**Hand-over after the customer visit: outdoor survey rover**

The customer's field team maps quarries, farm tracks and ruins. They want a four-wheeled battery rover that carries a laser scanner and a panoramic camera from station to station. We would build it to order, about ten a year, each for a single customer who changes the instruments later. It is a premium product: reliability and field repair come before price.

**Carrying and driving**
- Payload 150 kg, survey gear included; 48 V supply; two hours' work at a mean 900 W; recharged overnight.
- 8 km/h on the level. It must climb a 20 degree slope for short stretches, and park on one without power.
- It must clear stones 120 mm high and turn round in one sweep on a track 6.5 m wide.
- It will nose into walls and posts at creeping speed, and should come away undamaged.

**Size**
- With wheels straight it goes through a door 1.5 m wide and 2.2 m high, onto a trailer bed 2.5 m long that carries 550 kg.

**Instruments, supplied**
- Scanner: 14 kg, 160 mm round base, 5/8 inch 11 thread. It must look out at least 1.6 m above ground and be spared the shaking of the drive.
- Camera: under 1 kg, 60 mm square base, two M4 threads 36 mm apart. It must stay level while the rover leans up to 15 degrees any way.
- Forward obstacle lidar: 156 x 156 x 185 mm, 4.5 kg, with a clear view ahead.

**Safety and service**
- One emergency stop on the vehicle and one in the operator's hand; no single fault may defeat them.
- Rain, mud and spray all year.
- Batteries are changed in the field without removing instruments, and no single lift exceeds 25 kg.

**Our means**
We have a general workshop with welding, turning, milling and assembly. Nearby suppliers do castings, mouldings, printing, sheet work, tube work, gear cutting, heat treatment, circuit boards and coatings.

**Design reasoning**

**What the ground asks of the wheels**

I budget 350 kg for the vehicle and 52 kg for the survey gear. Adding up the pieces gives more, an estimated 460 kg plus 5 kg of wire. With the other 98 kg of payload the gross mass is about 560 kg, and I size for that.

A 20 degree slope then asks 560 x 9.81 x sin 20 x 0.355 m = 667 N m at the wheels together. Each wheel carries 1.4 kN. To tip sideways on that slope, the centre of mass would have to stand 575 / tan 20 = 1,580 mm high; the batteries and drives all lie below the 765 mm deck.

**Turning round within 6.5 m**

Skid steering needs no linkage. But dragging four tyres sideways at a friction of 0.8 takes roughly 1,600 N m at the wheels, twice the drives' peak. Steering only the front axle by 20 degrees sweeps a circle of about 8.6 m. Steering both axles halves the radius, and the bumper's corner then sweeps 5.7 m at most.

Each axle has one electric jack, a bell crank and two tie rods. The rods cross at the crank, so the inner wheel turns about 22 degrees and the outer 18. Turning a standing wheel takes 0.8 x 1,373 N x 117 mm = 129 N m; I allow 175 for ruts. At full lock the two wheels then ask about 230 N m at the crank, and the jack's 3,500 N gives about 240. Its self-locking screw holds the angle without current.

**A motor at every wheel**

One central motor would need differentials and jointed shafts where the batteries should lie. Instead each knuckle carries a 900 W motor and a 40:1 planetary reducer, giving 100 N m continuously and 200 at peak. Four make 800 N m against the slope's 667. At 75 rpm the 710 mm tyre runs 10 km/h.

Spring-applied brakes of 6 N m hold 4 x 6 x 40 = 960 N m without power. Hand levers latch them off for towing.

The hub runs on two 30207 taper roller bearings, whose middle lies 4 mm from the wheel's middle plane, so both take a good share of the load. A 42CrMo4 half shaft carries only torque: 200 N m gives about 190 MPa of shear at its 17.5 mm spline root.

**Keeping four tyres on the ground**

A rigid chassis would lift a driven wheel in deep ruts. Equal double wishbones, 300 mm long, give 50 mm of travel each way. The gas damper acts on the upper arm at a lever of 201 mm, so its 1,000 N at mid-stroke carries 670 N, about the sprung share of an unladen corner.

The upper ball joint takes the wheel's load 40 mm outside its boss. At three times the static load that is 165 N m, or about 150 MPa in an M24 shank. M16 would see nearly 600.

**A narrow chassis with batteries across it**

The wishbones need pivots 225 mm apart in height, so the chassis is two pairs of 40 mm square steel tubes, one above the other, joined by posts at the pivots. Folded sheet would need local stiffening at every pivot. The chassis's lowest bolts end 209 mm above ground, 159 with the suspension fully pressed, and 140 if the front is pressed while the rear hangs. The knuckles, which stay with the wheels, clear 194.

Four 12 V, 60 Ah lead-acid blocks hold 2,880 Wh; two hours take 1,800. Lithium would save some 50 kg, but lead blocks are sold everywhere and the trailer allows the mass short of full payload. They stand in a drawer between the axles, which runs out 864 mm to the left. Each weighs 20.5 kg. The housing round them has gasketed doors and four hooded vents.

**A high scanner and a level camera**

A central mast would be simple but would stand in the camera's view. Four legs rise from the deck's corners instead, each of two 5 mm steel bars set nearly edge-on to the camera. They put the scanner's mirror at 1,863 mm.

The frame's 33 kg float on four springs of 6.3 N/mm, which gives 4.4 Hz. Shaking above about 6 Hz is reduced, and rubber buffers end the travel after 14 mm down and 7 up.

A pendulum would level the camera but swing at every start and stop. Two servo actuators with crossed axes turn it 20 degrees each way. The camera with its carrier asks under 3 N m of their 24; I choose the size for its stiff built-in bearing.

**The nose**

A 50 mm bumper tube and the lidar's stand are welded to a folded pan, held to the rails by four M10 bolts, so a bent nose comes off whole. Full drive pushes with 800 / 0.355 = 2,250 N. At the bumper's tip, 424 mm beyond the pan, that gives about 275 MPa. S235 steel would yield at 235, so this tube is S355.

**Shapes for ten a year**

No die or mould pays at this number. Frames are sawn tube and laser-cut plate, welded in a jig and powder coated. Sleeves are welded in where bolts would crush a tube, and most closed tubes get drain holes. Panels, trays and deck are laser-cut 5052 aluminium, folded where needed. Hubs, spindles and crank posts are turned. Motors, reducers, dampers, jacks, actuators and instruments are bought.

**Power, cables and stopping**

The drives sit in a sealed box above each axle, which keeps the motor cables short. These hang in loops with slack for steering and bump. Cables enter the housing through M50 glands with slit inserts, so ready-made plugs pass.

The stop button and the radio stop lie in series in both channels of a safety relay. Either one drops two contactors in series and the brakes' supply, and the brakes close.

**Assembly and service**

The welded chassis takes cranks and jacks first, then drawer, power shelf, nose and axle boxes. Corners are built on the bench and hung on, and deck, levelling unit and scanner frame follow. To change batteries, the crew undo eight door screws, pull one plug, run the drawer out and free two straps and the battery leads; the instruments stay on.

**Check against the brief**

- **Door and trailer:** met without the later 98 kg. The rover is 1,345 mm wide, 2,180 long and 1,943 high, or 2,000 with springs and suspension extended. It weighs about 465 kg against 550, though this is well over my 402 kg budget. The full payload would make it 560, a miss: the buyer must be asked whether part may travel separately, or lithium blocks must save the mass.
- **Payload 150 kg:** met if it is centred, but it settles the suspension by about 25 mm, half the bump travel. On the slope or in an emergency stop the 98 kg added later could slide off onto someone, so the deck's eight bolts are lashing eyes, screwed into the steel beams below. In a full stop downhill the tyres' grip limits that load's pull to 98 x 9.81 x 0.8 x cos 20 = 723 N. Two straps that rise at 45 degrees and splay by 45 take 723 N each, and an eye holds 900.
- **Speed:** met, 10 km/h.
- **20 degree slope:** parking met, 960 N m against 667. Climbing met for short stretches on firm ground; the 133 N m left cover 7% rolling resistance. Soft ground can ask more, so a stronger drive must be worked out for it. Continuous torque suffices for about 12 degrees before rolling resistance.
- **Two hours:** met when warm and new: 63% of the nominal capacity, or some 80% of what lead blocks give at this rate; near freezing or with aged blocks, each about a fifth weaker, nothing is left, so larger blocks are needed.
- **Overnight charge:** met with an external charger, about three hours at 20 A plus the final stage.
- **Stones and turning:** turning met, 5.7 m. Stones met at laden ride height, 184 mm less some 10 as the tyres flatten; at the worst 140 that guess decides, so the flattening must be worked out.
- **Nosing into things:** met for a steady push, square on and at the bumper's tips, where full push gives about 275 MPa in steel that yields at 355; a knock at the tip isn't covered: the tube yields after about 6 J, or 560 kg at 0.15 m/s. It needs rubber mounts sized for the buyer's creeping speed, then a test.
- **Scanner height and camera levelling:** met, 1,863 mm and 20 degrees. For a change, one 5/8 inch screw frees the scanner and two M4 screws the camera.
- **Lidar's view:** met. Its window begins 40 mm above the bumper, and no part of the rover stands in its forward fan.
- **Shaking:** to be tested. Only buffers and bush friction damp the frame, so it must settle before a scan. Near 4.4 Hz its springs enlarge the shaking, so dampers must be considered before release.
- **Emergency stops:** two-channel by design, except the brakes' supply: a short from +24V to SAFE24 in a bus cable could keep them open on a slope, so a second cut-off must be shown. The operator's transmitter is bought with the receiver as one maker's set, since another maker's may not work with it. Fault tests follow.
- **Rain and spray:** to be tested.
- **Battery lifts:** met, 20.5 kg.
- **Price:** not costed.

Another weak spot is unsprung mass: wheel, hub and motor make an estimated 43 kg a corner. That is the price of the free middle; whether it is acceptable at 10 km/h, the shaking test must show.

design.py (build123d, millimetres) builds the pieces and their assembly, and ends with product, the parts list, where each made piece names the folder of its shop programs. Its other words: bodies: what moves as one, the first standing still; joins: how the copies of a body hold; joints: a tree, each at 0 in the pose drawn; stops: copies that meet at the end of a range; loops: pins that close a linkage; couples: gears, screws, belts and cables; rolls: how it runs on the floor; springs: their two ends; order: each copy with the way it comes from, and how far; show: about six seconds of the product at work; along: threaded on before the wire is fixed; carries: the load of its use; yearly: how many are made in a year; spec: the ratings, loads, sizes and flows of such a product; drives: what moves each axis; tools: tool points with their payload; harnesses: wires and cables with their ends, holds and runs, cut to length; tolerances: datums, sizes and fits that matter, by piece. Part 1 of 5:

FILE: design.py
"""Four-wheeled outdoor survey rover: four wheel drives, two steered axles on double wishbones
a laser scanner on a sprung frame and a panoramic camera on a two-axis levelling unit."""
from collections import defaultdict
from math import acos, asin, atan, atan2, cos, degrees, hypot, pi, radians, sin, tan

from build123d import *


# ---- Main sizes. The bumper is at -y and the left wheels at +x; the rear axle is the front one turned about z.
WHEELBASE, TRACK = 1200, 1150
TYRE_D, TYRE_W, TREAD_DEPTH, TREAD_PITCHES = 710, 195, 12, 36
RIM_D, BEAD_D, WELL_D, RIM_W, RIM_T = 420, 381, 344, 180, 3  # rim 15 x 6J
RIM_BORE, DISC_T, STUDS, STUD_PCD = 108, 6, 5, 139.7  # wheel face 5 x 139.7
STUD_HOLE, NUT_SEAT, NUT_DEPTH = 14, 3, 18  # 60 degree seats centre the wheel
VALVE_R, VALVE_Z, VALVE_ANGLE, VALVE_HOLE = 180, 42, 36, 8.8
AXLE_Z = TYRE_D / 2
CLEAR = {3: 3.4, 4: 4.5, 5: 5.5, 6: 6.6, 8: 9, 10: 11, 12: 12.5}
PITCH = {3: 0.5, 4: 0.7, 5: 0.8, 6: 1, 8: 1.25, 10: 1.5, 12: 1.75}
FINE = 1.5
WASHERS = {"Washer M8": (8.4, 16, 1.6), "Washer M10": (10.5, 20, 2), "Washer M16": (17, 30, 3),
           "Large washer M6": (6.4, 18, 1.6), "Large washer M10": (10.5, 30, 2.5)}
EDGE = 0.5
PINCH, SEAT_PINCH = 0.08, 0.03  # interference of ribbed plugs at the root of their ribs, and of bearing seats (N7)
DOWEL_L, DOWEL_FIT, DOWEL_PLAY, DOWEL_POSITION = 16, 0.02, 0.03, 0.05  # a dowel's holes are reamed under in one piece and over in the other

# ---- Chassis
TUBE, TUBE_WALL, TUBE_R = 40, 2, 3
RAIL_X, LOWER_Z, UPPER_Z = 135, 245, 490
RAIL_IN, RAIL_OUT = RAIL_X - TUBE / 2, RAIL_X + TUBE / 2
LOWER_TOP, UPPER_TOP = LOWER_Z + TUBE / 2, UPPER_Z + TUBE / 2
POST_Y = 95  # posts and wishbone pivots, each way from an axle
POST_L = UPPER_Z - LOWER_Z - TUBE
RAIL_END = WHEELBASE / 2 + POST_Y + 28
RAIL_NOSE, RAIL_MITRE = 870, 30
NOSE_BOLT_Y = (-801, -832)
VENT, VENT_Z = 4, 10
RIVET_NUT = {5: (7, 11), 6: (9, 14), 8: (11, 16)}  # hole and length by thread
TOW_EYE, TOW_HOLE, TOW_T, TOW_REACH, TOW_LAP = 56, 26, 8, 34, (28, 50)  # for a winch or lashing
CRUSH_D, CRUSH_WALL, CRUSH_HOLE = 16, 2.5, 16.25  # where a bolt passes a tube, a sleeve is welded into one wall and stands on the other
DECK_W, DECK_L, DECK_T, DECK_R, DECK_Z = 920, 1340, 5, 50, 760
DECK_TOP = DECK_Z + DECK_T
LASHING_EYE = (20, 6, 28, 8)  # collar's diameter and height, ring's middle diameter and thickness
BEAM_L, BEAM_Z, BEAM_BOLT_X = 350, DECK_Z - TUBE / 2, 100
STAY_D, STAY_WALL, STAY_X, STAY_TOP_Y = 16, 2, 145, 9
STAY_RISE = BEAM_Z - TUBE / 2 - UPPER_TOP
STAY_L, STAY_LEAN = hypot(STAY_RISE, POST_Y - STAY_TOP_Y), degrees(atan2(POST_Y - STAY_TOP_Y, STAY_RISE))
BRACKET_GAP, BRACKET_T, BRACKET_W, BRACKET_REACH, BRACKET_EAR = 40.4, 3, 40, 25, 16

# ---- Battery housing between the wheels: shut against rain and spray, with hooded vents for the batteries
FLOOR_BEAM_L, FLOOR_BEAM_H, FLOOR_BEAM_Y = 1140, 20, 158
FLOOR_Z = LOWER_TOP + FLOOR_BEAM_H
HOUSE_X, HOUSE_Y, HOUSE_TUBE, HOUSE_WALL = 455, FLOOR_BEAM_Y + TUBE / 2, 25, 2.5
HOUSE_POST_X, HOUSE_POST_Y = HOUSE_X - HOUSE_TUBE / 2, HOUSE_Y - HOUSE_TUBE / 2
HOUSE_POST_L = DECK_Z - HOUSE_TUBE - FLOOR_Z
HOUSE_BOLT_X, SILL_X = 400, (FLOOR_BEAM_L + TUBE) / 2
PANEL_T, PANEL_GAP, WELD_GAP = 2, 1, 5
PANEL_Z = (LOWER_TOP + WELD_GAP, DECK_Z - PANEL_GAP)
PANEL_SCREW_Z = (FLOOR_Z - 8, DECK_Z - HOUSE_TUBE / 2)
WALL_SCREW_X, GLAND_PLATE_SCREW_X, GLAND_PLATE_W = (185, 425), 70, 2 * (RAIL_IN - WELD_GAP)
FLOOR_PLATE_W, FLOOR_PLATE_T, FLOOR_SCREW_Y = 2 * (HOUSE_Y - HOUSE_TUBE - WELD_GAP), 3, 90
SEAM_PLATE_W, SEAM_COLLAR = 30, 80
DOOR_Z, DOOR_SCREW_Z = (FLOOR_Z + FLOOR_PLATE_T + PANEL_GAP, DECK_Z - PANEL_GAP), range(330, 721, 130)  # the gap below drains the floor
DOOR_GASKET_T, DOOR_GAP = 3, 2
PULL_W, PULL_H, PULL_Z, PULL_BARB = 110, 30, 620, 0.6
SLIDE, SLIDE_WALL, SLIDE_Z, SLIDE_BEARER = (864, 19, 76), 2.5, 336, 20  # 34 inch full-extension slides
SLIDE_STOP, SLIDE_SCREW_X, TRAY_SCREW_X = 420, (-410, -140, 140, 410), (-385, -355, 355, 385)
TRAY_T, TRAY_W, TRAY_Z, TRAY_LIP, TRAY_END = 3, 2 * (HOUSE_Y - HOUSE_TUBE - SLIDE[1]), 292, 56, 448
TRAY_FRONT_H, GRIP, GRIP_Z = 130, (100, 34), 92
TRAY_TOP = TRAY_Z + TRAY_T
BATTERY, BATTERY_SHOULDER = (166, 258, 170), (72, 154)  # 12 V 60 Ah block
BATTERY_X = [(k - 1.5) * BATTERY[0] for k in range(4)]
FOAM_T, FOAM_SQUEEZED, PAD = 10, 6.5, (640, 18)
TERMINAL_Y, TERMINAL_Z, LUG_T, TERMINAL_WASHERS = 95, TRAY_TOP + BATTERY_SHOULDER[1], 1.5, 3
STRAP, STRAP_Y, STRAP_Z = (700, 25, 40, 4), BATTERY[1] / 2 + 6, TERMINAL_Z + FOAM_SQUEEZED  # angle: length, legs, wall; its back and underside
STRAP_BOLT_X, STRAP_BOLT_Y, STRAP_PILLAR = 2 * BATTERY[0] + 7, 118, 150
STRAP_TIE_X, STRAP_TIE_DROP, STRAP_TIE_SPAN = (-270, 0, 270), 21, 14  # for the return lead
FUSE, FUSE_AT, FUSE_SCREWS = (36, 110, 30), (405, -45), [(0, 35), (0, -35)]
BATTERY_SOCKET, BATTERY_SOCKET_AT, BATTERY_SOCKET_BOLTS = (25, 54, 78), (90, 346), (28.6, 44)  # SB175: size, y and z, distance and height of its bolts
SHELF, SHELF_LIP, SHELF_BOLT_Y = (760, 296, 3), 24, 100
SHELF_TIE_X, SHELF_TIE_Y, SHELF_TIE_SPAN = 70, (-123, -107, 123), 16  # the long leads are tied down between holes

# ---- Nose
PAN_W, PAN_T, PAN_LIP, PAN_BACK = 324, 4, 34, -788
PAN_TOP, PAN_WINDOW = LOWER_TOP + PAN_T, 180  # under the plinth
BUMPER_D, BUMPER_WALL, BUMPER_Y = 50, 2, -1200
BUMPER_MIDDLE, BUMPER_END, BUMPER_SWEEP, BUMPER_R = 400, 335, 10, 300
BUMPER_Z = PAN_TOP + BUMPER_D / 2
PLINTH_W, PLINTH_L, PLINTH_H, PLINTH_T, PLINTH_Y = 220, 220, 51, 3, -1020
PLINTH_TOP = PAN_TOP + PLINTH_H
LIDAR, LIDAR_BACK, LIDAR_Z = (156, 156, 185), -950, 345
LIDAR_SCREW_Y, LIDAR_SCREW_Z = -18, (35, 105)
CRADLE_T, CRADLE_L, CRADLE_H, CRADLE_Y, CRADLE_SCREWS = 3, 56, 160, -958, (130, 36)
STOP_W, STOP_T, STOP_DROP, STOP_REACH = 50, 3, 45, 135
STOP_Z, STOP_Y, STOP_SCREW_X, STOP_SCREW_Z = LIDAR_Z + LIDAR[2] + 7, -1050, 14, LIDAR_Z + 160
STOP_BOX = (72, 72, 30)

# ---- Suspension: x outward from the middle, y from the axle
PIVOT_X, ARM_L = RAIL_OUT + BRACKET_REACH, 300
KINGPIN_X = PIVOT_X + ARM_L
ARM_Z = {"lower": LOWER_Z, "upper": 470}
WHEEL_TRAVEL = 50
ARM_SWING = degrees(asin(WHEEL_TRAVEL / ARM_L))
SLEEVE_D, SLEEVE_L, BUSH_D, BUSH_PINCH, CORE_D, CORE_BORE, CORE_L = 32, 34, 26, 0.6, 18, 12.2, 40
BUSH_COLLAR, BUSH_L = 31, 39.6  # the collars hold a sleeve or a damper's eye in the middle of its fork
LEG_D, LEG_WALL, LEG_ANGLE, LEG_Y, NOTCH_DEPTH = 22, 2, 22, 12.5, 4
BOSS, BOSS_X = (45, 50, 35), 395
BOSS_TAP, BOSS_DRILL = 28, 32.5  # the ball joint's hole is blind, so that the legs are welded all round
LEG_VENT = 25  # from the sleeve's end of a leg to the hole that vents and drains it
LEG_L = (BOSS_X - PIVOT_X - 3) / cos(radians(LEG_ANGLE))
# Ball joints: ball, head, back of the head, shank thread, shank reach, stand of the stud, stud thread, stud length
BALL_JOINT = dict(ball=26, head=40, back=17, shank=24, reach=65, stand=24, stud=12, length=27)
ROD_END = dict(ball=20, head=29, back=12, shank=12, reach=62, stand=17, stud=12, length=31)
DAMPER_TOP = Vector(BEAM_L / 2 + BRACKET_REACH, 0, BEAM_Z)
DAMPER_FOOT = Vector(BOSS_X + BOSS[0] / 2, 0, ARM_Z["upper"] + BOSS[2] / 2 + BRACKET_REACH)
UPPER_PIVOT = Vector(PIVOT_X, 0, ARM_Z["upper"])
DAMPER_L = (DAMPER_FOOT - DAMPER_TOP).length
DAMPER_STROKE = [(UPPER_PIVOT + (DAMPER_FOOT - UPPER_PIVOT).rotate(Axis.Y, a) - DAMPER_TOP).length - DAMPER_L for a in (-ARM_SWING, ARM_SWING)]
DAMPER_D, DAMPER_CAN, DAMPER_ROD, PISTON = 42, (28, 232), 16, (32, 150, 170)

# ---- Knuckle and wheel drive: stations along the wheel's axis
KNUCKLE_X, KNUCKLE_T = 520, 10
KNUCKLE_W, KNUCKLE_H, KNUCKLE_R, KNUCKLE_BORE = 250, 170, 40, 70
LUG_W, LUG_R = 70, 20
LUG_Z = {"lower": ARM_Z["lower"] - BALL_JOINT["stand"] - KNUCKLE_T, "upper": ARM_Z["upper"] + BALL_JOINT["stand"]}
LUG_LAND = 6
REDUCER_D, REDUCER_L, REDUCER_FLANGE, REDUCER_PCD, REDUCER_SCREWS, RATIO = 120, 105, (160, 10), 142, 10, 40
MOTOR_D, MOTOR_L, MOTOR_PCD, MOTOR_SHAFT = 115, 150, 100, 14
MOTOR_BRAKE, MOTOR_CAP = (72, 34), [(80, 38), (48, 61)]  # the cap steps down over the encoder, clear of the tie rod
RELEASE_D, RELEASE_L, RELEASE_Z = 8, 75, 20  # the brake's hand release
MOTOR_X = KNUCKLE_X - REDUCER_L
MOTOR_GLAND = (78, -136, -118)  # the cable elbow: off the axis, its root and its mouth
MOTOR_CLOCK = 360 / REDUCER_SCREWS  # lifts the elbow clear of the tie rod at full lock and full droop
SPINDLE_X, SPINDLE_FLANGE, SPINDLE_PCD, SPINDLE_SCREWS = KNUCKLE_X + KNUCKLE_T, (120, 8), 100, 6
BEARING = (35, 72, 18.25)  # taper roller 30207
SEAL, LOCKNUT = (48, 72, 7), (35, 52, 8)
TAB_WASHER, KEYWAY = (44, 57, 1.25), (6, 16, 14.8)  # MB7: ring, tabs, thickness; its keyway: width, length, floor
BEARING_X, SEAL_X, SPINDLE_END, SPINDLE_BORE = (556, 583.75), 548, 612, 24
LOCKNUT_X = BEARING_X[1] + BEARING[2]
WHEEL_FACE = (TRACK - DISC_T) / 2
HUB_X, HUB_D, HUB_BACK_D, HUB_FLANGE, HUB_SHOULDER = (547, 614), 96, 84, (170, 10), 64
DRIVE_T, DRIVE_BOSS, DRIVE_PCD, DRIVE_SCREWS, DRIVE_TAP = 8, (44, 16), 84, 6, 16
SPLINE_MODULE, SPLINE_TEETH, SPLINE_ANGLE, SPLINE_PLAY = 1, 20, 20, 0.04  # involute spline, with its backlash in each socket
SPLINE_PITCH_D = SPLINE_MODULE * SPLINE_TEETH
SHAFT_D, SPLINE_BORE, SHAFT_X = SPLINE_PITCH_D + 2 * SPLINE_MODULE, SPLINE_PITCH_D - 1.5 * SPLINE_MODULE, (496, 630)
WHEEL_STUD, STUD_KNURL = (12, 30, 20, 4), 12.5  # thread, length, head; the hole that its knurl bites into
CAP_D, CAP_X, CAP_GRIP, CAP_PINCH = 100, (WHEEL_FACE, 634), 14, 0.2

# ---- Steering: the tie rods lie level, one above the other, and cross at the crank, so that the inner wheel turns further
STEER_ARM, STEER_ROOT, STEER_TIP_R, STEER_T, TIE_Z = 164, (87, 118), 15, 15, 319
CRANK_Y, CRANK_PIN_X, CRANK_STEP = -48, 45, 18
LEVER_T, LEVER_EYE, LEVER_TIP_R = 10, 60, 15
JACK_LEVER_TIP_R = 12  # the lever's flank clears the throat of the jack's fork at the lock stop
TIE_LEVER_L, JACK_LEVER_L = hypot(CRANK_PIN_X, STEER_ARM + CRANK_Y), 80
CRANK_POST_D, CRANK_STEM_D, CRANK_COLLAR, CRANK_TAP = 24.95, 25, (35, 5), 19
CRANK_BUSH = (25, 30, 25, 36, 2)  # bore, outside, length, flange, flange thickness
CRANK_HUB_D, CRANK_HUB_L = 40, 98
THRUST_T, SENSOR, SENSOR_DOWEL, SENSOR_DOWEL_PCD, SENSOR_DOWEL_DEPTH = 2, (52, 14, 3), 4, 17, 8  # the sensor: across, high, skirt
CRANK_HUB_Z = LOWER_TOP + CRANK_COLLAR[1] + CRANK_BUSH[4]
CRANK_POST_H = CRANK_COLLAR[1] + 2 * CRANK_BUSH[4] + CRANK_HUB_L + 0.3
TIE_AF, TIE_SETBACK, TIE_THREAD = 18, 42, 30
TIE_L = KINGPIN_X + CRANK_PIN_X - 2 * TIE_SETBACK
JACK_L, JACK_STROKE, JACK_Z = 290, 39, LOWER_TOP + TUBE + LEVER_T / 2
JACK_END = JACK_STROKE + 2  # the jack's own end stops, 1 past its limit switches, are the steering's lock stops
JACK_LUG_REACH, JACK_FORK = 70, (26, 11, 30)
JACK_BEAM_Y = CRANK_Y + JACK_L + JACK_LUG_REACH
PIN_D = 10
CLIPS, CLIP_REACH, CLIP_T = {4.5: 38, 8.5: 68}, 12, 1.5  # by cable size, the screw's place under the box bearer

# ---- Axle boxes: y from the axle
BOX_W, BOX_FRONT, BOX_BACK, BOX_H, BOX_T = 260, -212, 124, 152, 2
BOX_L, BOX_Y, BOX_FLOOR = BOX_BACK - BOX_FRONT, (BOX_BACK + BOX_FRONT) / 2, UPPER_TOP + BOX_T
BOX_BOLT_X = 90
LID_H, LID_PLAY, LID_SCREW_X, LID_SCREW_Z, SEAM = 26, 0.5, 100, 143, 0.3
LID_TOP = BOX_H + FOAM_SQUEEZED + BOX_T
SOCKET_Y, SOCKET_Z, SOCKET_HOLE = -175, 95, 25.4
FRONT_GLANDS = {"lidar power": (-88, 62, 12), "lidar data": (-56, 62, 12), "stop": (-72, 92, 12), "sensor": (56, 82, 12), "jack": (56, 48, 16)}
BACK_GLANDS = {"feed plus": (-36, 105, 16), "feed minus": (0, 105, 16), "bus": (45, 105, 16)}
FACE_PLATE, FACE_PLATE_Z = (216, 92, 1.5), 66
BOARD, BOARD_Y, BOARD_HOLES, STANDOFF_H = (160, 70, 1.6), -140, (150, 60), 10
# Bought units: size, place, distance of their two M4 holes along x
BOX_UNITS = {"Wheel drive": ((76, 120, 36), [(80, -10), (-80, -10)], 50),
             "Jack drive": ((56, 100, 28), [(0, -20)], 36),
             "Axle fuse block": ((110, 44, 30), [(0, 72)], 0)}
RADIO, RADIO_BRACKET = (120, 50, 150), (144, 40, 5)
RADIO_AT = (220, -545, UPPER_TOP + RADIO_BRACKET[2])

# ---- Units on the shelf and on the deck: size, places, distance of their two M4 holes along x
SHELF_UNITS = {"Computer": ((200, 150, 70), [(0, -20)], 160),
               "Terminal strip": ((220, 30, 40), [(0, 95)], 190),
               "Converter": ((170, 90, 50), [(-270, 55)], 130),
               "Safety relay": ((100, 68, 60), [(198, -36)], 70),
               "Auxiliary fuses": ((110, 70, 35), [(315, 0)], 80),
               "Contactor": ((70, 56, 60), [(320, -105), (210, -105)], 50),
               "Distribution block": ((180, 50, 40), [(-270, -70)], 140)}
DECK_UNITS = {"Satellite antenna": ((440, 190, 26), [(-120, -470)], 200),
              "Satellite receiver": ((170, 110, 80), [(10, 410)], 120),
              "Scanner supply": ((150, 110, 48), [(185, 240)], 110),
              "Radio stop receiver": ((90, 60, 28), [(255, 470)], 60),
              "Radio aerial": ((90, 90, 76), [(125, -200)], 60)}
ISOLATOR_AT = (115, 70)
CHARGE_AT, RESET_AT = (-230, 0), (-400, 0)
SOUNDER, SOUNDER_AT, SOUNDER_SCREWS = (80, 40), (280, 648), 30
DECK_GROMMETS = {"Right deck grommet": (-130, 80), "Left deck grommet": (190, 50)}
ENTRY, GROMMET, GROMMET_SQUEEZED = 50, (40, 14), 12  # each grommet is squeezed in an M50 gland
# The ways through each grommet: place and cable size
GROMMET_WAYS = {"Wall grommet": [(-10, 0, 8.5), (0, -10, 8.5), (10, 0, 8.5), (0, 10, 5.5)],
                "Right deck grommet": [(0, 11, 4), (11, 0, 6), (0, -11, 4), (-11, 0, 4)],
                "Left deck grommet": [(11, 0, 5.5), (0, 11, 5.5), (-11, 0, 5.5), (0, -11, 2.8)]}
WALL_GROMMET_Z, WALL_VENT_Z = 610, (415, 690)
BIN, BIN_WALL, BIN_AT, BIN_SCREWS = (370, 240, 160), 3, (-100, -180), [(120, -40), (-120, -40)]
BAR, BAR_WALL, BAR_L, BAR_Y, BAR_Z, BAR_FOOT_X = 30, 2, 380, 450, 872, 165

# ---- Scanner frame
FOOT_X, FOOT_Y, FOOT_Z, FOOT_D, FOOT_T = 380, 588, 860, 80, 10
FOOT_R = hypot(FOOT_X, FOOT_Y)
FRAME_TOP, FRAME_LEAN, FLAT_W, FLAT_T, FLAT_GAP, ARM_START = 1530, 25, 30, 5, 30, 45
RUNG_D, RUNG_Z = 12, (1030, 1230, 1420)
BLOCK_L, DISC_BOLT_R = 130, (70, 150)
BRACE_W, BRACE_T, BRACE_OUT = 25, 3, 9
BRACE_SPAN = {"front": (56, 193), "rear": (70, 328)}  # ends of the bars, up the slope from the feet
BRACE_TILT = atan(tan(radians(FRAME_LEAN)) * FOOT_Y / FOOT_R)
SINK, REBOUND = 14, 7  # free travel of the frame to its buffers
BUFFER_D, BUMP_L, REBOUND_L, BUFFER_PINCH = 22, 20, 8, 0.4
GUIDE_BUSH = (14.1, 16, 22, 1)  # bore, outside, flange, flange thickness
POST_BASE, POST_SPIGOT, POST_CORE, POST_STEM, POST_THREAD, POST_TAP = (75, 6), (38, 12), 22, 13.8, 17, 26
POST_Z, POST_SHOULDER, POST_TOP = DECK_TOP + POST_SPIGOT[1], FOOT_Z - FOOT_T - GUIDE_BUSH[3] - SINK - BUMP_L, FOOT_Z + REBOUND + REBOUND_L
POST_SETTING = 2  # each post shifts so far in the deck, to suit the welded frame
SPRING_D, SPRING_WIRE, SPRING_COILS, SPRING_FREE = 50, 4.5, 7, 92  # 6.3 N/mm each: the frame's own weight sets them to their fitted length
SPRING_L = FOOT_Z - FOOT_T - DECK_TOP - POST_BASE[1]
DISC_D, TOP_DISC_T = 360, 12
PEDESTAL_H, PEDESTAL_D, PEDESTAL_FOOT, PEDESTAL_HEAD, PEDESTAL_BORE = 70, 42, (70, 8), (100, 8), 16.5
CENTRE_SCREW = (15.875, 2.309, 101.6)  # survey base thread 5/8 inch x 11, 4 inches long
SCANNER_Z = FRAME_TOP + TOP_DISC_T + PEDESTAL_H
SCANNER, SCANNER_BASE, SCANNER_SLOT, MIRROR_Z = (176, 250, 310), (160, 20), (-45, 25), 230
TARGET, TARGET_T, MAGNET = 140, 2, (25, 40)

# ---- Levelling unit
LEVEL_Z, PITCH_Y, ROLL_Y, LEVEL_RANGE = 1072, -105, 33, 20
DRUM_D, DRUM_PLATE_T, COVER_WALL, COVER_R, COVER_DEEP, COVER_SHORT = 204, 6, 2, 4, 62, 32
COVER_PCD, COVER_ANGLE, COVER_HOLE, COVER_NOTCH = 182, 30, 40, (40, 18)
SERVO_BODY, SERVO_FLANGE, SERVO_PCD, SERVO_OUT, SERVO_OUT_PCD = (104, 56), (128, 10), 116, (70, 16), 56
SERVO_PILOT = (20, 3)
LEVEL_HUB_T, LEVEL_HUB_D = 6, 36
ROLL_HUB_L, ROLL_FLAT, ROLL_SCREW_Z = 55, 19, (31, 46)
PITCH_HUB_L, ARM_SCREW_Z, ARM_TAP = 52, 9, 14
LEVEL_DOWEL, ROLL_DOWELS, ARM_DOWEL_X = 5, [(-10, 28), (10, 50)], 12
STOP_PIN, STOP_PIN_PCD, STOP_PLATE = (16, 28), 152, (80, 38, 4)  # the plate on each hub meets a rubber-sleeved pin at 24 degrees
CAMERA_ARM_W, CAMERA_ARM_T, CAMERA_ARM_L, CAMERA_ARM_SCREW = 28, 10, 146, 7
CAMERA_ARM_X = DRUM_PLATE_T / 2 + SERVO_OUT[1] + PITCH_HUB_L
CAMERA_PLATE, CAMERA_SCREWS = (176, 110, 6), 36
CAMERA_Z = LEVEL_Z + CAMERA_ARM_L + CAMERA_PLATE[2]
CAMERA, LENS, GLASS = (60, 60, 60), (66, 38), (64, 82)
TAB_W, TAB_T, TAB_H, TAB_FOOT, TAB_X, TAB_SCREW = 40, 2, 36, 22, 15, (11, 15)
COLUMN, COLUMN_TOP, COLUMN_BOLT_Z, ROLL_NECK = (60, 40), 955, (885, 935), 80
COLUMN_Y = ROLL_Y + DRUM_PLATE_T + COLUMN[1] / 2
COLUMN_FOOT, COLUMN_BOLTS = (140, 110, 6), (110, 80)

# ---- Turned pieces: where the piece starts, then (diameter, end) of each step outside and inside
SLEEVE_STEPS = (-SLEEVE_L / 2, [(SLEEVE_D, SLEEVE_L / 2)], [(BUSH_D, SLEEVE_L / 2)])
SPINDLE_STEPS = (-4, [(KNUCKLE_BORE - 0.05, 0), SPINDLE_FLANGE, (SEAL[0], BEARING_X[0] - SPINDLE_X), (BEARING[0], SPINDLE_END - SPINDLE_X)],
                 [(SPINDLE_BORE, SPINDLE_END - SPINDLE_X)])
HUB_STEPS = (HUB_X[0] - WHEEL_FACE, [(HUB_BACK_D, -HUB_FLANGE[1]), (HUB_FLANGE[0], 0), (HUB_D, HUB_X[1] - WHEEL_FACE)],
             [(BEARING[1] - SEAT_PINCH, BEARING_X[0] + BEARING[2] - WHEEL_FACE), (HUB_SHOULDER, BEARING_X[1] - WHEEL_FACE),
              (BEARING[1] - SEAT_PINCH, HUB_X[1] - WHEEL_FACE)])
DRIVE_STEPS = (-4, [(BEARING[1] - 0.1, 0), (HUB_D - 1, DRIVE_T), DRIVE_BOSS], [(LOCKNUT[1] + 6, 0), (SPLINE_BORE, DRIVE_BOSS[1])])
CRANK_POST_STEPS = (-TUBE - 6, [(CRANK_STEM_D - 0.2, 0), CRANK_COLLAR, (CRANK_POST_D, CRANK_POST_H)], [])
CRANK_HUB_STEPS = (0, [(CRANK_HUB_D, CRANK_HUB_L)], [(CRANK_BUSH[1] - SEAT_PINCH, CRANK_HUB_L)])
SPRING_SEAT_STEPS = (0, [POST_BASE, POST_SPIGOT], [(12, POST_SPIGOT[1])])
SPRING_POST_STEPS = (0, [(POST_CORE, POST_SHOULDER - POST_Z), (POST_STEM, POST_TOP - POST_Z), (10, POST_TOP - POST_Z + POST_THREAD)], [])
PEDESTAL_STEPS = (0, [PEDESTAL_FOOT, (PEDESTAL_D, PEDESTAL_H - PEDESTAL_HEAD[1]), (PEDESTAL_HEAD[0], PEDESTAL_H)], [(PEDESTAL_BORE, PEDESTAL_H)])
ROLL_HUB_STEPS, PITCH_HUB_STEPS = [(-SERVO_PILOT[1] + EDGE, [(SERVO_PILOT[0] - 0.05, 0), (SERVO_OUT[0], LEVEL_HUB_T), (LEVEL_HUB_D, end)], [])
                                   for end in (ROLL_HUB_L, PITCH_HUB_L)]

SIDES = (1, -1)
BASE = (Align.CENTER, Align.CENTER, Align.MIN)
X, Y, Z = Vector(1, 0, 0), Vector(0, 1, 0), Vector(0, 0, 1)


# ======================================================================== sketches and features
def ring_of(pcd, count, start=0):
    return [(pcd / 2 * cos(radians(start + 360 * k / count)), pcd / 2 * sin(radians(start + 360 * k / count))) for k in range(count)]


def corners(w, h, x=0, y=0):
    return [(x + sx * w / 2, y + sy * h / 2) for sx in SIDES for sy in SIDES]


def pair(distance, x=0, y=0):
    return [(x + s * distance / 2, y) for s in SIDES]


def shifted(points, by):
    return [(x + by[0], y + by[1]) for x, y in points]


def unit_holes(units):
    return [h for _, places, distance in units.values() for at in places for h in pair(distance, *at)]


def stepped(start, steps, way):
    """(radius, z) along stepped diameters, with every standing edge chamfered; way is 1 outside and -1 in a bore."""
    points = []
    for k, (d, end) in enumerate(steps):
        r = d / 2
        points += [(r - way * EDGE, start), (r, start + EDGE)] if k == 0 or way * (d - steps[k - 1][0]) > 0 else [(r, start)]
        points += [(r, end - EDGE), (r - way * EDGE, end)] if k == len(steps) - 1 or way * (d - steps[k + 1][0]) > 0 else [(r, end)]
        start = end
    return points


def polygon(points, plane=Plane.XZ):
    with BuildSketch(plane) as s:
        Polygon(*points, align=None)
    return s.sketch


def half_section(start, outside, inside=()):
    bore = stepped(start, inside, -1) if inside else [(0, start), (0, outside[-1][1])]
    return polygon(stepped(start, outside, 1) + bore[::-1])


def box_section(plane, w=TUBE, h=TUBE, wall=TUBE_WALL):
    with BuildSketch(plane) as s:
        RectangleRounded(w, h, TUBE_R)
        RectangleRounded(w - 2 * wall, h - 2 * wall, TUBE_R - wall, mode=Mode.SUBTRACT)
    return s.sketch


def round_section(plane, d, wall):
    with BuildSketch(plane) as s:
        Circle(d / 2)
        Circle(d / 2 - wall, mode=Mode.SUBTRACT)
    return s.sketch


def bent_section(plane, points, t):
    """Sheet of thickness t to the left of a line with square corners, each bent at an inner radius of t."""
    line = [Vector(*p) for p in points]
    left = [Z.cross((b - a).normalized()) * t for a, b in zip(line, line[1:])]
    other = [line[0] + left[0], *(p + a + b for p, a, b in zip(line[1:], left, left[1:])), line[-1] + left[-1]]
    with BuildSketch(plane) as s:
        Polygon(*line, *other[::-1], align=None)
        for k in range(1, len(line) - 1):
            outer, inner = (line[k], other[k]) if left[k - 1].cross(left[k]).Z > 0 else (other[k], line[k])
            for corner, r in ((inner, t), (outer, 2 * t)):
                fillet(s.vertices().sort_by_distance(corner)[0], r)
    return s.sketch


def channel(plane, w, h, t):
    return bent_section(plane, [(-w / 2, h), (-w / 2, 0), (w / 2, 0), (w / 2, h)], t)


def tongue(plane, root, tip, r):
    """A plate outline from a straight root (two points, the tip to their right) that narrows to a round tip."""
    tip, touch = Vector(*tip), []
    for p, way in zip(root, (1, -1)):
        out = Vector(*p) - tip
        touch.append(tip + out.normalized().rotate(Axis.Z, way * (90 - degrees(asin(r / out.length)))) * r)
    with BuildSketch(plane) as s:
        Polygon(root[0], touch[0], touch[1], root[1], align=None)
        with Locations(tip):
            Circle(r)
    return s.sketch


def rounded(w, h, r, at=(0, 0), plane=Plane.XY):
    with BuildSketch(plane) as s:
        with Locations(at):
            RectangleRounded(w, h, r)
    return s.sketch


def holes(d, points=((0, 0),), plane=Plane.XY, depth=None):
    with Locations(*[plane.location * Pos(*p) for p in points]):
        Hole(d / 2, depth)


def rivet_holes(piece):
    for host, d, points, face in RIVET_NUTS:
        if host == piece:
            holes(RIVET_NUT[d][0], points, face, 2 * TUBE_WALL)


def rod(d, start, end, at=(0, 0), plane=Plane.XY, mode=Mode.ADD):
    with Locations(plane.location * Pos(*at, start)):
        Cylinder(d / 2, end - start, align=BASE, mode=mode)


def block(size, at=(0, 0, 0), mode=Mode.ADD):
    with Locations(at):
        Box(*size, align=BASE, mode=mode)


def hexagon(af, z=0):
    with BuildSketch(Plane.XY.offset(z)) as s:
        RegularPolygon(af / 2, 6, major_radius=False)
    return s.sketch


def spline(z=0, socket=False):
    """The half shaft's section, or that of a socket for it."""
    pitch_r, pressure = SPLINE_PITCH_D / 2, radians(SPLINE_ANGLE)
    base = pitch_r * cos(pressure)
    root, tip = (SPLINE_BORE / 2, SHAFT_D / 2 + SPLINE_MODULE / 4) if socket else (pitch_r - 1.25 * SPLINE_MODULE, SHAFT_D / 2)

    def flank(r, side, tooth):
        lean = acos(min(1, base / r))
        half = (pi * SPLINE_MODULE / 2 + SPLINE_PLAY * socket) / SPLINE_PITCH_D + tan(pressure) - pressure - tan(lean) + lean
        return Vector(r, 0).rotate(Axis.Z, degrees(side * half) + 360 * tooth / SPLINE_TEETH)

    with BuildSketch(Plane.XY.offset(z)) as s:
        with BuildLine():
            for k in range(SPLINE_TEETH):
                for side in SIDES:
                    Line(flank(root, side, k), flank(base, side, k))
                    ThreePointArc(*[flank(r, side, k) for r in (base, pitch_r, tip)])
                RadiusArc(flank(tip, 1, k), flank(tip, -1, k), tip)
                RadiusArc(flank(root, -1, k + 1), flank(root, 1, k), root)
        make_face()
    return s.sketch


def on(at, z=Z, x=None):
    """A place with its z axis, and if it matters its x axis, along the given ways."""
    return Location(Plane(at, x_dir=x if x is not None else (Y if abs(Vector(z).Y) < 1e-6 and abs(Vector(z).X) > 1e-6 else X), z_dir=z))


DECK_BOLTS = corners(2 * BEAM_BOLT_X, WHEELBASE) + corners(2 * HOUSE_BOLT_X, 2 * HOUSE_POST_Y)
PANEL_SCREW_X = [s * x for s in SIDES for x in (GLAND_PLATE_SCREW_X, *WALL_SCREW_X)]
# Rivet nuts by the piece that takes them: thread, places, face
RIVET_NUTS = [("Upper rail", 5, [(0, s * SHELF_BOLT_Y) for s in SIDES], Plane.XY.offset(TUBE / 2)),
              ("Floor beam", 5, [(x, PANEL_SCREW_Z[0] - FLOOR_Z + FLOOR_BEAM_H / 2) for x in PANEL_SCREW_X], Plane.XZ.offset(TUBE / 2)),
              ("Sill", 5, [(0, s * FLOOR_SCREW_Y) for s in SIDES], Plane.XY.offset(TUBE / 2)),
              ("Slide bearer", 6, [(x, 0) for x in SLIDE_SCREW_X], Plane.XZ.offset(SLIDE_BEARER / 2)),
              ("Housing post", 5, [(0, z - FLOOR_Z) for z in DOOR_SCREW_Z], Plane.YZ.offset(HOUSE_TUBE / 2)),
              ("Housing beam", 5, [(x, 0) for x in PANEL_SCREW_X], Plane.XZ.offset(HOUSE_TUBE / 2)),
              ("Housing beam", 8, pair(2 * HOUSE_BOLT_X), Plane.XY.offset(HOUSE_TUBE / 2)),
              ("Tower beam", 8, pair(2 * BEAM_BOLT_X), Plane.XY.offset(TUBE / 2)),
              ("Box bearer", 6, pair(2 * BOX_BOLT_X), Plane.XY.offset(TUBE / 2))]
UNDER_BEARER = Plane((0, 0, -TUBE / 2), X, -Z)
REDUCER_HOLES = ring_of(REDUCER_PCD, REDUCER_SCREWS)
SPINDLE_HOLES = ring_of(SPINDLE_PCD, SPINDLE_SCREWS)
MOTOR_HOLES = ring_of(MOTOR_PCD, 4, 45)
STUD_HOLES = ring_of(STUD_PCD, STUDS)
DRIVE_HOLES = ring_of(DRIVE_PCD, DRIVE_SCREWS)
SERVO_HOLES, SERVO_OUT_HOLES = ring_of(SERVO_PCD, 4, 45), ring_of(SERVO_OUT_PCD, 4, 45)
COVER_HOLES = ring_of(COVER_PCD, 4, COVER_ANGLE)
SENSOR_DOWELS = pair(SENSOR_DOWEL_PCD)
DOWEL_HOLES = {"Pitch plate": [(ROLL_Y - SERVO_OUT[1] - z - PITCH_Y, y) for y, z in ROLL_DOWELS], "Camera arm": pair(2 * ARM_DOWEL_X)}
STOP_PIN_HOLES = ring_of(STOP_PIN_PCD, 4, 135)[:2]
BOX_UNIT_HOLES = {name: pair(distance) if distance else pair(size[0] - 30, 0, -8) for name, (size, _, distance) in BOX_UNITS.items()}
STRAP_BOLTS = corners(2 * STRAP_BOLT_X, 2 * STRAP_BOLT_Y)
BATTERY_SOCKET_HOLES = pair(BATTERY_SOCKET_BOLTS[0], 0, BATTERY_SOCKET_BOLTS[1])
DOOR_HOLES = [(s * HOUSE_POST_Y, z - FLOOR_Z) for s in SIDES for z in DOOR_SCREW_Z]


# ======================================================================== chassis
def make_lower_rail():
    with BuildPart() as p:
        extrude(box_section(Plane.XZ.offset(-RAIL_END)), RAIL_END + RAIL_NOSE)
        split(bisect_by=Plane((0, -RAIL_NOSE, TUBE / 2), z_dir=Y.rotate(Axis.X, RAIL_MITRE)))
        holes(CLEAR[10], [(0, y) for y in NOSE_BOLT_Y])
        holes(CRUSH_HOLE, [(0, y) for y in NOSE_BOLT_Y], Plane.XY.offset(TUBE / 2), 2 * TUBE_WALL)
    return p.part


def make_tow_eye():
    with BuildPart() as p:
        with BuildSketch() as s:
            Circle(TOW_EYE / 2)
            Rectangle(TOW_LAP[0], TOW_REACH + TOW_LAP[1], align=(Align.CENTER, Align.MAX))
            fillet(s.vertices().group_by(Axis.Y)[1], TOW_T)
        extrude(amount=TOW_T)
        holes(TOW_HOLE)
    return p.part


def make_upper_rail():
    with BuildPart() as p:
        extrude(box_section(Plane.XZ), RAIL_END, both=True)
        rivet_holes("Upper rail")
    return p.part


def make_post():
    with BuildPart() as p:
        extrude(box_section(Plane.XY), POST_L)
        holes(VENT, [(0, VENT_Z)], Plane.XZ)
    return p.part


def make_crank_tube():
    with BuildPart() as p:
        extrude(box_section(Plane.YZ), RAIL_IN, both=True)
        holes(CRANK_STEM_D)
        holes(VENT, [(RAIL_IN / 2, 0)], Plane.XY.offset(-TUBE / 2), 2 * TUBE_WALL)
    return p.part


def make_box_bearer():
    with BuildPart() as p:
        extrude(box_section(Plane.YZ), RAIL_IN, both=True)
        rivet_holes("Box bearer")
        holes(RIVET_NUT[5][0], [(x, 0) for x in CLIPS.values()], UNDER_BEARER, 2 * TUBE_WALL)  # for cable clips, or as drains
    return p.part


def make_jack_beam():
    with BuildPart() as p:
        extrude(box_section(Plane.YZ), RAIL_OUT, both=True)
    return p.part


def make_jack_lug():
    with BuildPart() as p:
        root = -JACK_LUG_REACH - TUBE / 4
        extrude(tongue(Plane.XY, [(root, -LEVER_EYE / 2), (root, LEVER_EYE / 2)], (0, 0), LEVER_TIP_R), LEVER_T)
        holes(PIN_D + 0.2)
    return p.part


def make_tower_stay():
    with BuildPart() as p:
        extrude(round_section(Plane.XY.offset(-STAY_D), STAY_D, STAY_WALL), STAY_L + 2 * STAY_D)
        level = Z.rotate(Axis.X, STAY_LEAN)
        split(bisect_by=Plane((0, 0, 0), z_dir=level))
        split(bisect_by=Plane((0, 0, STAY_L), z_dir=-level))
    return p.part


def make_tower_beam():
    with BuildPart() as p:
        extrude(box_section(Plane.YZ), BEAM_L / 2, both=True)
        rivet_holes("Tower beam")
        holes(VENT, plane=UNDER_BEARER, depth=2 * TUBE_WALL)
    return p.part


def make_pivot_bracket():
    """The fork for a wishbone's bush or a damper's eye."""
    with BuildPart() as p:
        extrude(channel(Plane.YZ, BRACKET_GAP + 2 * BRACKET_T, BRACKET_REACH + BRACKET_EAR, BRACKET_T), BRACKET_W / 2, both=True)
        fillet(p.edges().filter_by(Axis.Y).group_by(Axis.Z)[-1], BRACKET_EAR)
        holes(CLEAR[12], [(0, BRACKET_REACH)], Plane.XZ)
    return p.part


def make_floor_beam():
    with BuildPart() as p:
        extrude(box_section(Plane.YZ, TUBE, FLOOR_BEAM_H), FLOOR_BEAM_L / 2, both=True)
        rivet_holes("Floor beam")
    return p.part


def make_sill():
    with BuildPart() as p:
        extrude(box_section(Plane.XZ), HOUSE_Y, both=True)
        rivet_holes("Sill")
    return p.part


def make_housing_post():
    with BuildPart() as p:
        extrude(box_section(Plane.XY, HOUSE_TUBE, HOUSE_TUBE, HOUSE_WALL), HOUSE_POST_L)
        rivet_holes("Housing post")
    return p.part


def make_housing_beam():
    with BuildPart() as p:
        extrude(box_section(Plane.YZ, HOUSE_TUBE, HOUSE_TUBE, HOUSE_WALL), HOUSE_X, both=True)
        rivet_holes("Housing beam")
    return p.part


def make_door_lintel():
    with BuildPart() as p:
        extrude(box_section(Plane.XZ, HOUSE_TUBE, HOUSE_TUBE), HOUSE_Y - HOUSE_TUBE, both=True)
        holes(VENT, plane=Plane.XY.offset(-HOUSE_TUBE / 2), depth=2 * TUBE_WALL)
    return p.part


def make_slide_bearer():
    with BuildPart() as p:
        extrude(box_section(Plane.YZ, SLIDE_BEARER, SLIDE_BEARER), HOUSE_X - HOUSE_TUBE, both=True)
        rivet_holes("Slide bearer")
    return p.part


def make_seam_plate():
    """Welded tight round an upper rail; it backs the wall's notch and the seam between wall and gland plate."""
    with BuildPart() as p:
        with BuildSketch():
            RectangleRounded(SEAM_COLLAR, SEAM_COLLAR, 5)
            with Locations((GLAND_PLATE_W / 2 - RAIL_X, FLOOR_Z + HOUSE_POST_L / 2 - UPPER_Z)):
                Rectangle(SEAM_PLATE_W, HOUSE_POST_L)
            RectangleRounded(TUBE + SEAM, TUBE + SEAM, TUBE_R, mode=Mode.SUBTRACT)
        extrude(amount=PANEL_T / 2, both=True)
    return p.part


def crush_sleeve(tube):
    with BuildPart() as p:
        extrude(round_section(Plane.XY, CRUSH_D, CRUSH_WALL), tube - TUBE_WALL)
    return p.part


def make_crush_sleeve():
    return crush_sleeve(TUBE)


def make_short_crush_sleeve():
    return crush_sleeve(FLAT_W)


def make_bar_sleeve():
    return crush_sleeve(BAR)


def make_radio_shelf():
    w, length, t = RADIO_BRACKET
    with BuildPart() as p:
        extrude(rounded(w, length, 5, ((RADIO[0] - w) / 2, 0)), t)
        holes(CLEAR[4], pair(RADIO[0] / 2))
    return p.part


# ======================================================================== battery housing and deck
def make_floor_plate():
    """The housing's floor; its ends are the steps between the wheels."""
    with BuildPart() as p:
        extrude(rounded(2 * SILL_X + TUBE, FLOOR_PLATE_W, 5), FLOOR_PLATE_T)
        holes(CLEAR[6], corners(2 * SILL_X, 2 * FLOOR_SCREW_Y))
    return p.part


def make_battery_tray():
    """The drawer: it hangs by its lips between the slides, and is pulled out to the left by the grip in its front."""
    flat, front = TRAY_W - 4 * TRAY_T, Plane.YZ.offset(TRAY_END)
    with BuildPart() as p:
        extrude(bent_section(Plane.XZ, [(-TRAY_END, 0), (TRAY_END, 0), (TRAY_END, TRAY_FRONT_H)], TRAY_T), flat / 2, both=True)
        fillet(p.edges().filter_by(Axis.X).group_by(Axis.Z)[-1], 8)
        for x, y in corners(SLIDE[0] + 2 * TRAY_T, flat):
            block((2 * TRAY_T, 2 * TRAY_T, TRAY_T), (x, y, 0), Mode.SUBTRACT)
        extrude(channel(Plane.YZ, TRAY_W, TRAY_LIP, TRAY_T), SLIDE[0] / 2, both=True)
        extrude(rounded(*GRIP, 12, (0, GRIP_Z), front), -TRAY_T, mode=Mode.SUBTRACT)
        for x in BATTERY_X:
            extrude(rounded(BATTERY[0] - 60, BATTERY[1] - 90, 20, (x, 0)), TRAY_T, mode=Mode.SUBTRACT)
        holes(CLEAR[6] + EDGE, [(x, SLIDE_Z - TRAY_Z) for x in TRAY_SCREW_X], Plane.XZ)
        holes(CLEAR[6], shifted(BATTERY_SOCKET_HOLES, (BATTERY_SOCKET_AT[0], BATTERY_SOCKET_AT[1] - TRAY_Z)), front)
        holes(CLEAR[4], shifted(FUSE_SCREWS, FUSE_AT))
        holes(6, STRAP_BOLTS)  # M6 clinch studs
    return p.part


def make_battery_strap():
    """An angle along the batteries' shoulders; its two bolts draw it down until the pad is squeezed by a third."""
    length, w, h, t = STRAP
    with BuildPart() as p:
        extrude(polygon([(0, 0), (w, 0), (w, t), (t, t), (t, h), (0, h)], Plane.YZ), length / 2, both=True)
        holes(CLEAR[6], pair(2 * STRAP_BOLT_X, 0, STRAP_Y - STRAP_BOLT_Y))
        holes(CLEAR[5], [(x, t + STRAP_TIE_DROP + s * STRAP_TIE_SPAN / 2) for x in STRAP_TIE_X for s in SIDES], Plane.XZ)
    return p.part


def make_battery_pad():
    with BuildPart() as p:
        extrude(rounded(*PAD, 2), FOAM_T)
    return p.part


def make_power_shelf():
    length, w, t = SHELF
    with BuildPart() as p:
        extrude(channel(Plane.YZ, w, SHELF_LIP, t), length / 2, both=True)
        holes(CLEAR[6], corners(2 * RAIL_X, 2 * SHELF_BOLT_Y))
        holes(CLEAR[5], sorted({h for y in SHELF_TIE_Y for h in corners(2 * SHELF_TIE_X, SHELF_TIE_SPAN, 0, y)}))
        holes(CLEAR[4], unit_holes(SHELF_UNITS))
    return p.part


def make_housing_wall():
    start = GLAND_PLATE_W / 2 + PANEL_GAP
    with BuildPart() as p:
        extrude(rounded(HOUSE_X - start, PANEL_Z[1] - PANEL_Z[0], 2, ((HOUSE_X + start) / 2, sum(PANEL_Z) / 2 - FLOOR_Z)), PANEL_T)
        extrude(rounded(2 * (RAIL_OUT + WELD_GAP), TUBE + 2 * WELD_GAP, 5, (0, UPPER_Z - FLOOR_Z)), PANEL_T, mode=Mode.SUBTRACT)
        holes(CLEAR[6], [(x, z - FLOOR_Z) for x in WALL_SCREW_X for z in PANEL_SCREW_Z])
    return p.part


def make_gland_plate():
    with BuildPart() as p:
        extrude(rounded(GLAND_PLATE_W, PANEL_Z[1] - PANEL_Z[0], 2, (0, sum(PANEL_Z) / 2 - FLOOR_Z)), PANEL_T)
        holes(CLEAR[6], [(s * GLAND_PLATE_SCREW_X, z - FLOOR_Z) for s in SIDES for z in PANEL_SCREW_Z])
        holes(ENTRY + 0.4, [(0, z - FLOOR_Z) for z in (WALL_GROMMET_Z, *WALL_VENT_Z)])
    return p.part


def make_housing_door():
    with BuildPart() as p:
        extrude(rounded(2 * (HOUSE_Y + PANEL_T), DOOR_Z[1] - DOOR_Z[0], 3, (0, sum(DOOR_Z) / 2 - FLOOR_Z)), PANEL_T)
        extrude(rounded(PULL_W, PULL_H, 5, (0, PULL_Z - FLOOR_Z)), PANEL_T, mode=Mode.SUBTRACT)
        holes(CLEAR[6], DOOR_HOLES)
    return p.part


def make_door_gasket():
    """Drawn free; the posts and the lintel sink a third of the way into it."""
    with BuildPart() as p:
        extrude(rounded(2 * HOUSE_Y, DOOR_Z[1] - DOOR_Z[0], 3, (0, sum(DOOR_Z) / 2 - FLOOR_Z)), DOOR_GASKET_T)
        extrude(rounded(2 * (HOUSE_Y - HOUSE_TUBE), 2 * HOUSE_POST_L, 3), DOOR_GASKET_T, mode=Mode.SUBTRACT)
        holes(CLEAR[6], DOOR_HOLES)
    return p.part


def make_deck():
    with BuildPart() as p:
        extrude(rounded(DECK_W, DECK_L, DECK_R), DECK_T)
        holes(CLEAR[8] + 1, DECK_BOLTS)
        holes(10 + 2 * POST_SETTING, corners(2 * FOOT_X, 2 * FOOT_Y))
        holes(CLEAR[8], corners(*COLUMN_BOLTS, 0, COLUMN_Y))
        holes(CLEAR[6], shifted(BIN_SCREWS, BIN_AT) + pair(2 * BAR_FOOT_X, 0, BAR_Y))
        holes(CLEAR[4] + EDGE, unit_holes(DECK_UNITS))
        holes(CLEAR[4] + EDGE, pair(SOUNDER_SCREWS, *SOUNDER_AT))
        holes(SOCKET_HOLE, [ISOLATOR_AT, CHARGE_AT, RESET_AT])
        holes(ENTRY + 0.4, DECK_GROMMETS.values())
    return p.part

def make_compass_bar():
    with BuildPart() as p:
        extrude(box_section(Plane.YZ, BAR, BAR, BAR_WALL), BAR_L / 2, both=True)
        holes(CLEAR[10], pair(2 * BAR_FOOT_X))
        holes(CRUSH_HOLE, pair(2 * BAR_FOOT_X), Plane.XY.offset(BAR / 2), 2 * BAR_WALL)
        holes(CLEAR[4], pair(CAMERA_SCREWS, -BAR))
        holes(CLEAR[8], pair(CAMERA_SCREWS, -BAR), Plane.XY.offset(-BAR / 2), 2 * BAR_WALL)  # the screws' heads pass the lower wall
    return p.part


# ======================================================================== nose
def make_nose_pan():
    length = PAN_BACK - BUMPER_Y
    lips = length - BUMPER_D / 2
    with BuildPart() as p:
        block((PAN_W - 4 * PAN_T, length + 15, PAN_T), (0, -(length + 15) / 2, 0))
        for x, y in pair(PAN_W - 4 * PAN_T, 0, -lips - PAN_T):
            block((2 * PAN_T, 2 * PAN_T, PAN_T), (x, y, 0), Mode.SUBTRACT)
        extrude(channel(Plane.XZ, PAN_W, PAN_LIP, PAN_T), lips)
        extrude(rounded(PAN_WINDOW, PAN_WINDOW, 20, (0, PLINTH_Y - PAN_BACK)), PAN_T, mode=Mode.SUBTRACT)
        holes(CLEAR[10], [(s * RAIL_X, y - PAN_BACK) for s in SIDES for y in NOSE_BOLT_Y])
    return p.part


def bumper_path():
    sweep = radians(BUMPER_SWEEP)
    knee = Vector(BUMPER_MIDDLE / 2 + BUMPER_R * tan(sweep / 2), 0)
    end = knee + Vector(cos(sweep), sin(sweep)) * (BUMPER_R * tan(sweep / 2) + BUMPER_END)
    with BuildLine() as path:
        FilletPolyline((-end.X, end.Y), -knee, knee, end, radius=BUMPER_R)
    return path.wire()


def make_bumper():
    path = bumper_path()
    with BuildPart() as p:
        sweep(round_section(Plane(path @ 0, z_dir=path % 0), BUMPER_D, BUMPER_WALL), path)
    return p.part


def make_lidar_plinth():
    with BuildPart() as p:
        extrude(channel(Plane.XZ, PLINTH_W, PLINTH_H, PLINTH_T), PLINTH_L / 2, both=True)
        holes(RIVET_NUT[6][0], corners(*CRADLE_SCREWS, 0, CRADLE_Y - PLINTH_Y))
    return p.part


def make_lidar_cradle():
    with BuildPart() as p:
        extrude(channel(Plane.XZ, LIDAR[0] + 2 * CRADLE_T, CRADLE_H, CRADLE_T), CRADLE_L / 2, both=True)
        fillet(p.edges().filter_by(Axis.X).group_by(Axis.Z)[-1], 8)
        holes(CLEAR[6], corners(*CRADLE_SCREWS))
        holes(CLEAR[6], [(LIDAR_BACK + LIDAR_SCREW_Y - CRADLE_Y, LIDAR_Z + z - PLINTH_TOP) for z in LIDAR_SCREW_Z], Plane.YZ)
    return p.part


def make_stop_bracket():
    with BuildPart() as p:
        extrude(bent_section(Plane.YZ, [(STOP_T, -STOP_DROP), (STOP_T, 0), (-STOP_REACH, 0)], STOP_T), STOP_W / 2, both=True)
        holes(CLEAR[6], pair(2 * STOP_SCREW_X, 0, STOP_SCREW_Z - STOP_Z), Plane.XZ)
        holes(CLEAR[4], pair(2 * STOP_SCREW_X, 0, STOP_Y - LIDAR_BACK))
    return p.part


# ======================================================================== suspension, knuckle and hub
def make_wishbone_leg():
    """Along x, from the notch round the sleeve to the mitre at the boss."""
    sleeve = Vector(PIVOT_X - BOSS_X, POST_Y - LEG_Y).rotate(Axis.Z, LEG_ANGLE)
    with BuildPart() as p:
        extrude(round_section(Plane.YZ.offset(-LEG_L), LEG_D, LEG_WALL), LEG_L + LEG_D)
        across = X.rotate(Axis.Z, LEG_ANGLE)
        split(bisect_by=Plane((0, 0, 0), z_dir=-across))
        split(bisect_by=Plane(sleeve + across * (SLEEVE_D / 2 - NOTCH_DEPTH), z_dir=across))
        holes(SLEEVE_D, plane=Plane(sleeve, z_dir=Y.rotate(Axis.Z, LEG_ANGLE)))
        holes(VENT, [(LEG_VENT - LEG_L, 0)])
    return p.part


def make_wishbone_sleeve():
    with BuildPart() as p:
        revolve(half_section(*SLEEVE_STEPS), Axis.Z)
    return p.part


def make_wishbone_boss():
    face, drill = Plane.YZ.offset(BOSS[0]), BALL_JOINT["shank"] - FINE
    with BuildPart() as p:
        Box(*BOSS, align=(Align.MIN, Align.CENTER, Align.CENTER))
        holes(drill, plane=face, depth=BOSS_DRILL)
        with Locations(face.offset(-BOSS_DRILL)):
            Cone(0, drill / 2, 0.3 * drill, align=(Align.CENTER, Align.CENTER, Align.MAX), mode=Mode.SUBTRACT)
        holes(BALL_JOINT["shank"], plane=face, depth=BOSS_TAP)
    return p.part


def make_knuckle_plate():
    low, high = LUG_Z["lower"] - LUG_LAND - AXLE_Z, LUG_Z["upper"] + KNUCKLE_T + LUG_LAND - AXLE_Z
    with BuildPart() as p:
        with BuildSketch() as s:
            RectangleRounded(KNUCKLE_W, KNUCKLE_H, KNUCKLE_R)
            with Locations((0, (low + high) / 2)):
                RectangleRounded(LUG_W, high - low, 5)
            fillet([s.vertices().sort_by_distance(c)[0] for c in corners(LUG_W, KNUCKLE_H)], LUG_R)
        extrude(amount=KNUCKLE_T)
        holes(KNUCKLE_BORE)
        holes(8, REDUCER_HOLES + SPINDLE_HOLES)
    return p.part


def make_knuckle_lug():
    root = KINGPIN_X - KNUCKLE_X
    with BuildPart() as p:
        extrude(tongue(Plane.XY, [(root, -LUG_W / 2), (root, LUG_W / 2)], (0, 0), LUG_R), KNUCKLE_T)
        holes(BALL_JOINT["stud"] + 0.2)
    return p.part


def make_steering_arm():
    root = KINGPIN_X - KNUCKLE_X
    with BuildPart() as p:
        with BuildSketch() as s:
            Polygon((root, STEER_ROOT[0]), (root / 2, STEER_ROOT[0]), (STEER_TIP_R, STEER_ROOT[1] + 10), (STEER_TIP_R, STEER_ARM),
                    (-STEER_TIP_R, STEER_ARM), (-STEER_TIP_R, STEER_ARM - 20), (root, STEER_ROOT[1]), align=None)
            with Locations((0, STEER_ARM)):
                Circle(STEER_TIP_R)
        extrude(amount=STEER_T / 2, both=True)
        holes(ROD_END["stud"] + 0.2, [(0, STEER_ARM)])
    return p.part


def make_spindle():
    with BuildPart() as p:
        revolve(half_section(*SPINDLE_STEPS), Axis.Z)
        holes(CLEAR[8], SPINDLE_HOLES)
        with BuildSketch(Plane.YZ.offset(KEYWAY[2])):
            with Locations((0, SPINDLE_END - SPINDLE_X)):
                SlotOverall(2 * KEYWAY[1], KEYWAY[0], rotation=90)
        extrude(amount=KEYWAY[0], mode=Mode.SUBTRACT)
    return p.part


def make_hub():
    with BuildPart() as p:
        revolve(half_section(*HUB_STEPS), Axis.Z)
        holes(STUD_KNURL, STUD_HOLES)
        holes(6, DRIVE_HOLES, Plane.XY.offset(HUB_X[1] - WHEEL_FACE), DRIVE_TAP)
    return p.part


def make_drive_flange():
    with BuildPart() as p:
        revolve(half_section(*DRIVE_STEPS), Axis.Z)
        extrude(spline(socket=True), DRIVE_BOSS[1], dir=Z, mode=Mode.SUBTRACT)
        holes(CLEAR[6], DRIVE_HOLES)
    return p.part


def make_half_shaft():
    with BuildPart() as p:
        extrude(spline(), SHAFT_X[1] - SHAFT_X[0], dir=Z)
    return p.part


# ======================================================================== steering
def make_crank_post():
    with BuildPart() as p:
        revolve(half_section(*CRANK_POST_STEPS), Axis.Z)
        holes(8, plane=Plane.XY.offset(CRANK_POST_H), depth=CRANK_TAP)
        holes(SENSOR_DOWEL - DOWEL_FIT, SENSOR_DOWELS, Plane.XY.offset(CRANK_POST_H), SENSOR_DOWEL_DEPTH + 2)
    return p.part


def make_thrust_washer():
    """Keeps the crank on its post; the sensor's dowels keep it from turning."""
    with BuildPart() as p:
        Cylinder(CRANK_BUSH[3] / 2, THRUST_T, align=BASE)
        holes(8.4)
        holes(SENSOR_DOWEL + 0.3, SENSOR_DOWELS)
    return p.part


def make_crank_hub():
    with BuildPart() as p:
        revolve(half_section(*CRANK_HUB_STEPS), Axis.Z)
    return p.part


def crank_lever(length, tip_r, pin):
    slope = asin((LEVER_EYE / 2 - tip_r) / length)
    with BuildPart() as p:
        with BuildSketch():
            Circle(LEVER_EYE / 2)
            add(tongue(Plane.XY, [(LEVER_EYE / 2 * sin(slope), -s * LEVER_EYE / 2 * cos(slope)) for s in SIDES], (length, 0), tip_r))
        extrude(amount=LEVER_T)
        holes(CRANK_HUB_D + 0.3)
        holes(pin + 0.2, [(length, 0)])
    return p.part


def make_tie_lever():
    return crank_lever(TIE_LEVER_L, LEVER_TIP_R, ROD_END["stud"])


def make_jack_lever():
    return crank_lever(JACK_LEVER_L, JACK_LEVER_TIP_R, PIN_D)


def make_tie_rod():
    """Tapped left-hand at z = 0 and right-hand at the other end: turning it sets the toe."""
    with BuildPart() as p:
        extrude(hexagon(TIE_AF), TIE_L)
        for z in (0, TIE_L):
            holes(ROD_END["shank"], plane=Plane.XY.offset(z), depth=TIE_THREAD)
    return p.part


# ======================================================================== axle box
def tray(w, length, h, t):
    """Adds a folded tray, open toward +z."""
    # The corner seams and their reliefs are welded tight before coating; the beads are left out
    extrude(channel(Plane.XZ, w, h, t), length / 2 - 2.5 * t, both=True)
    extrude(channel(Plane.YZ, length, h, t), w / 2 - 2.5 * t, both=True)
    for s in SIDES:
        block((t, length - 2 * t - 2 * SEAM, h - 2.5 * t), (s * (w - t) / 2, 0, 2.5 * t))
        block((w - 2 * t - 2 * SEAM, t, h - 2.5 * t), (0, s * (length - t) / 2, 2.5 * t))
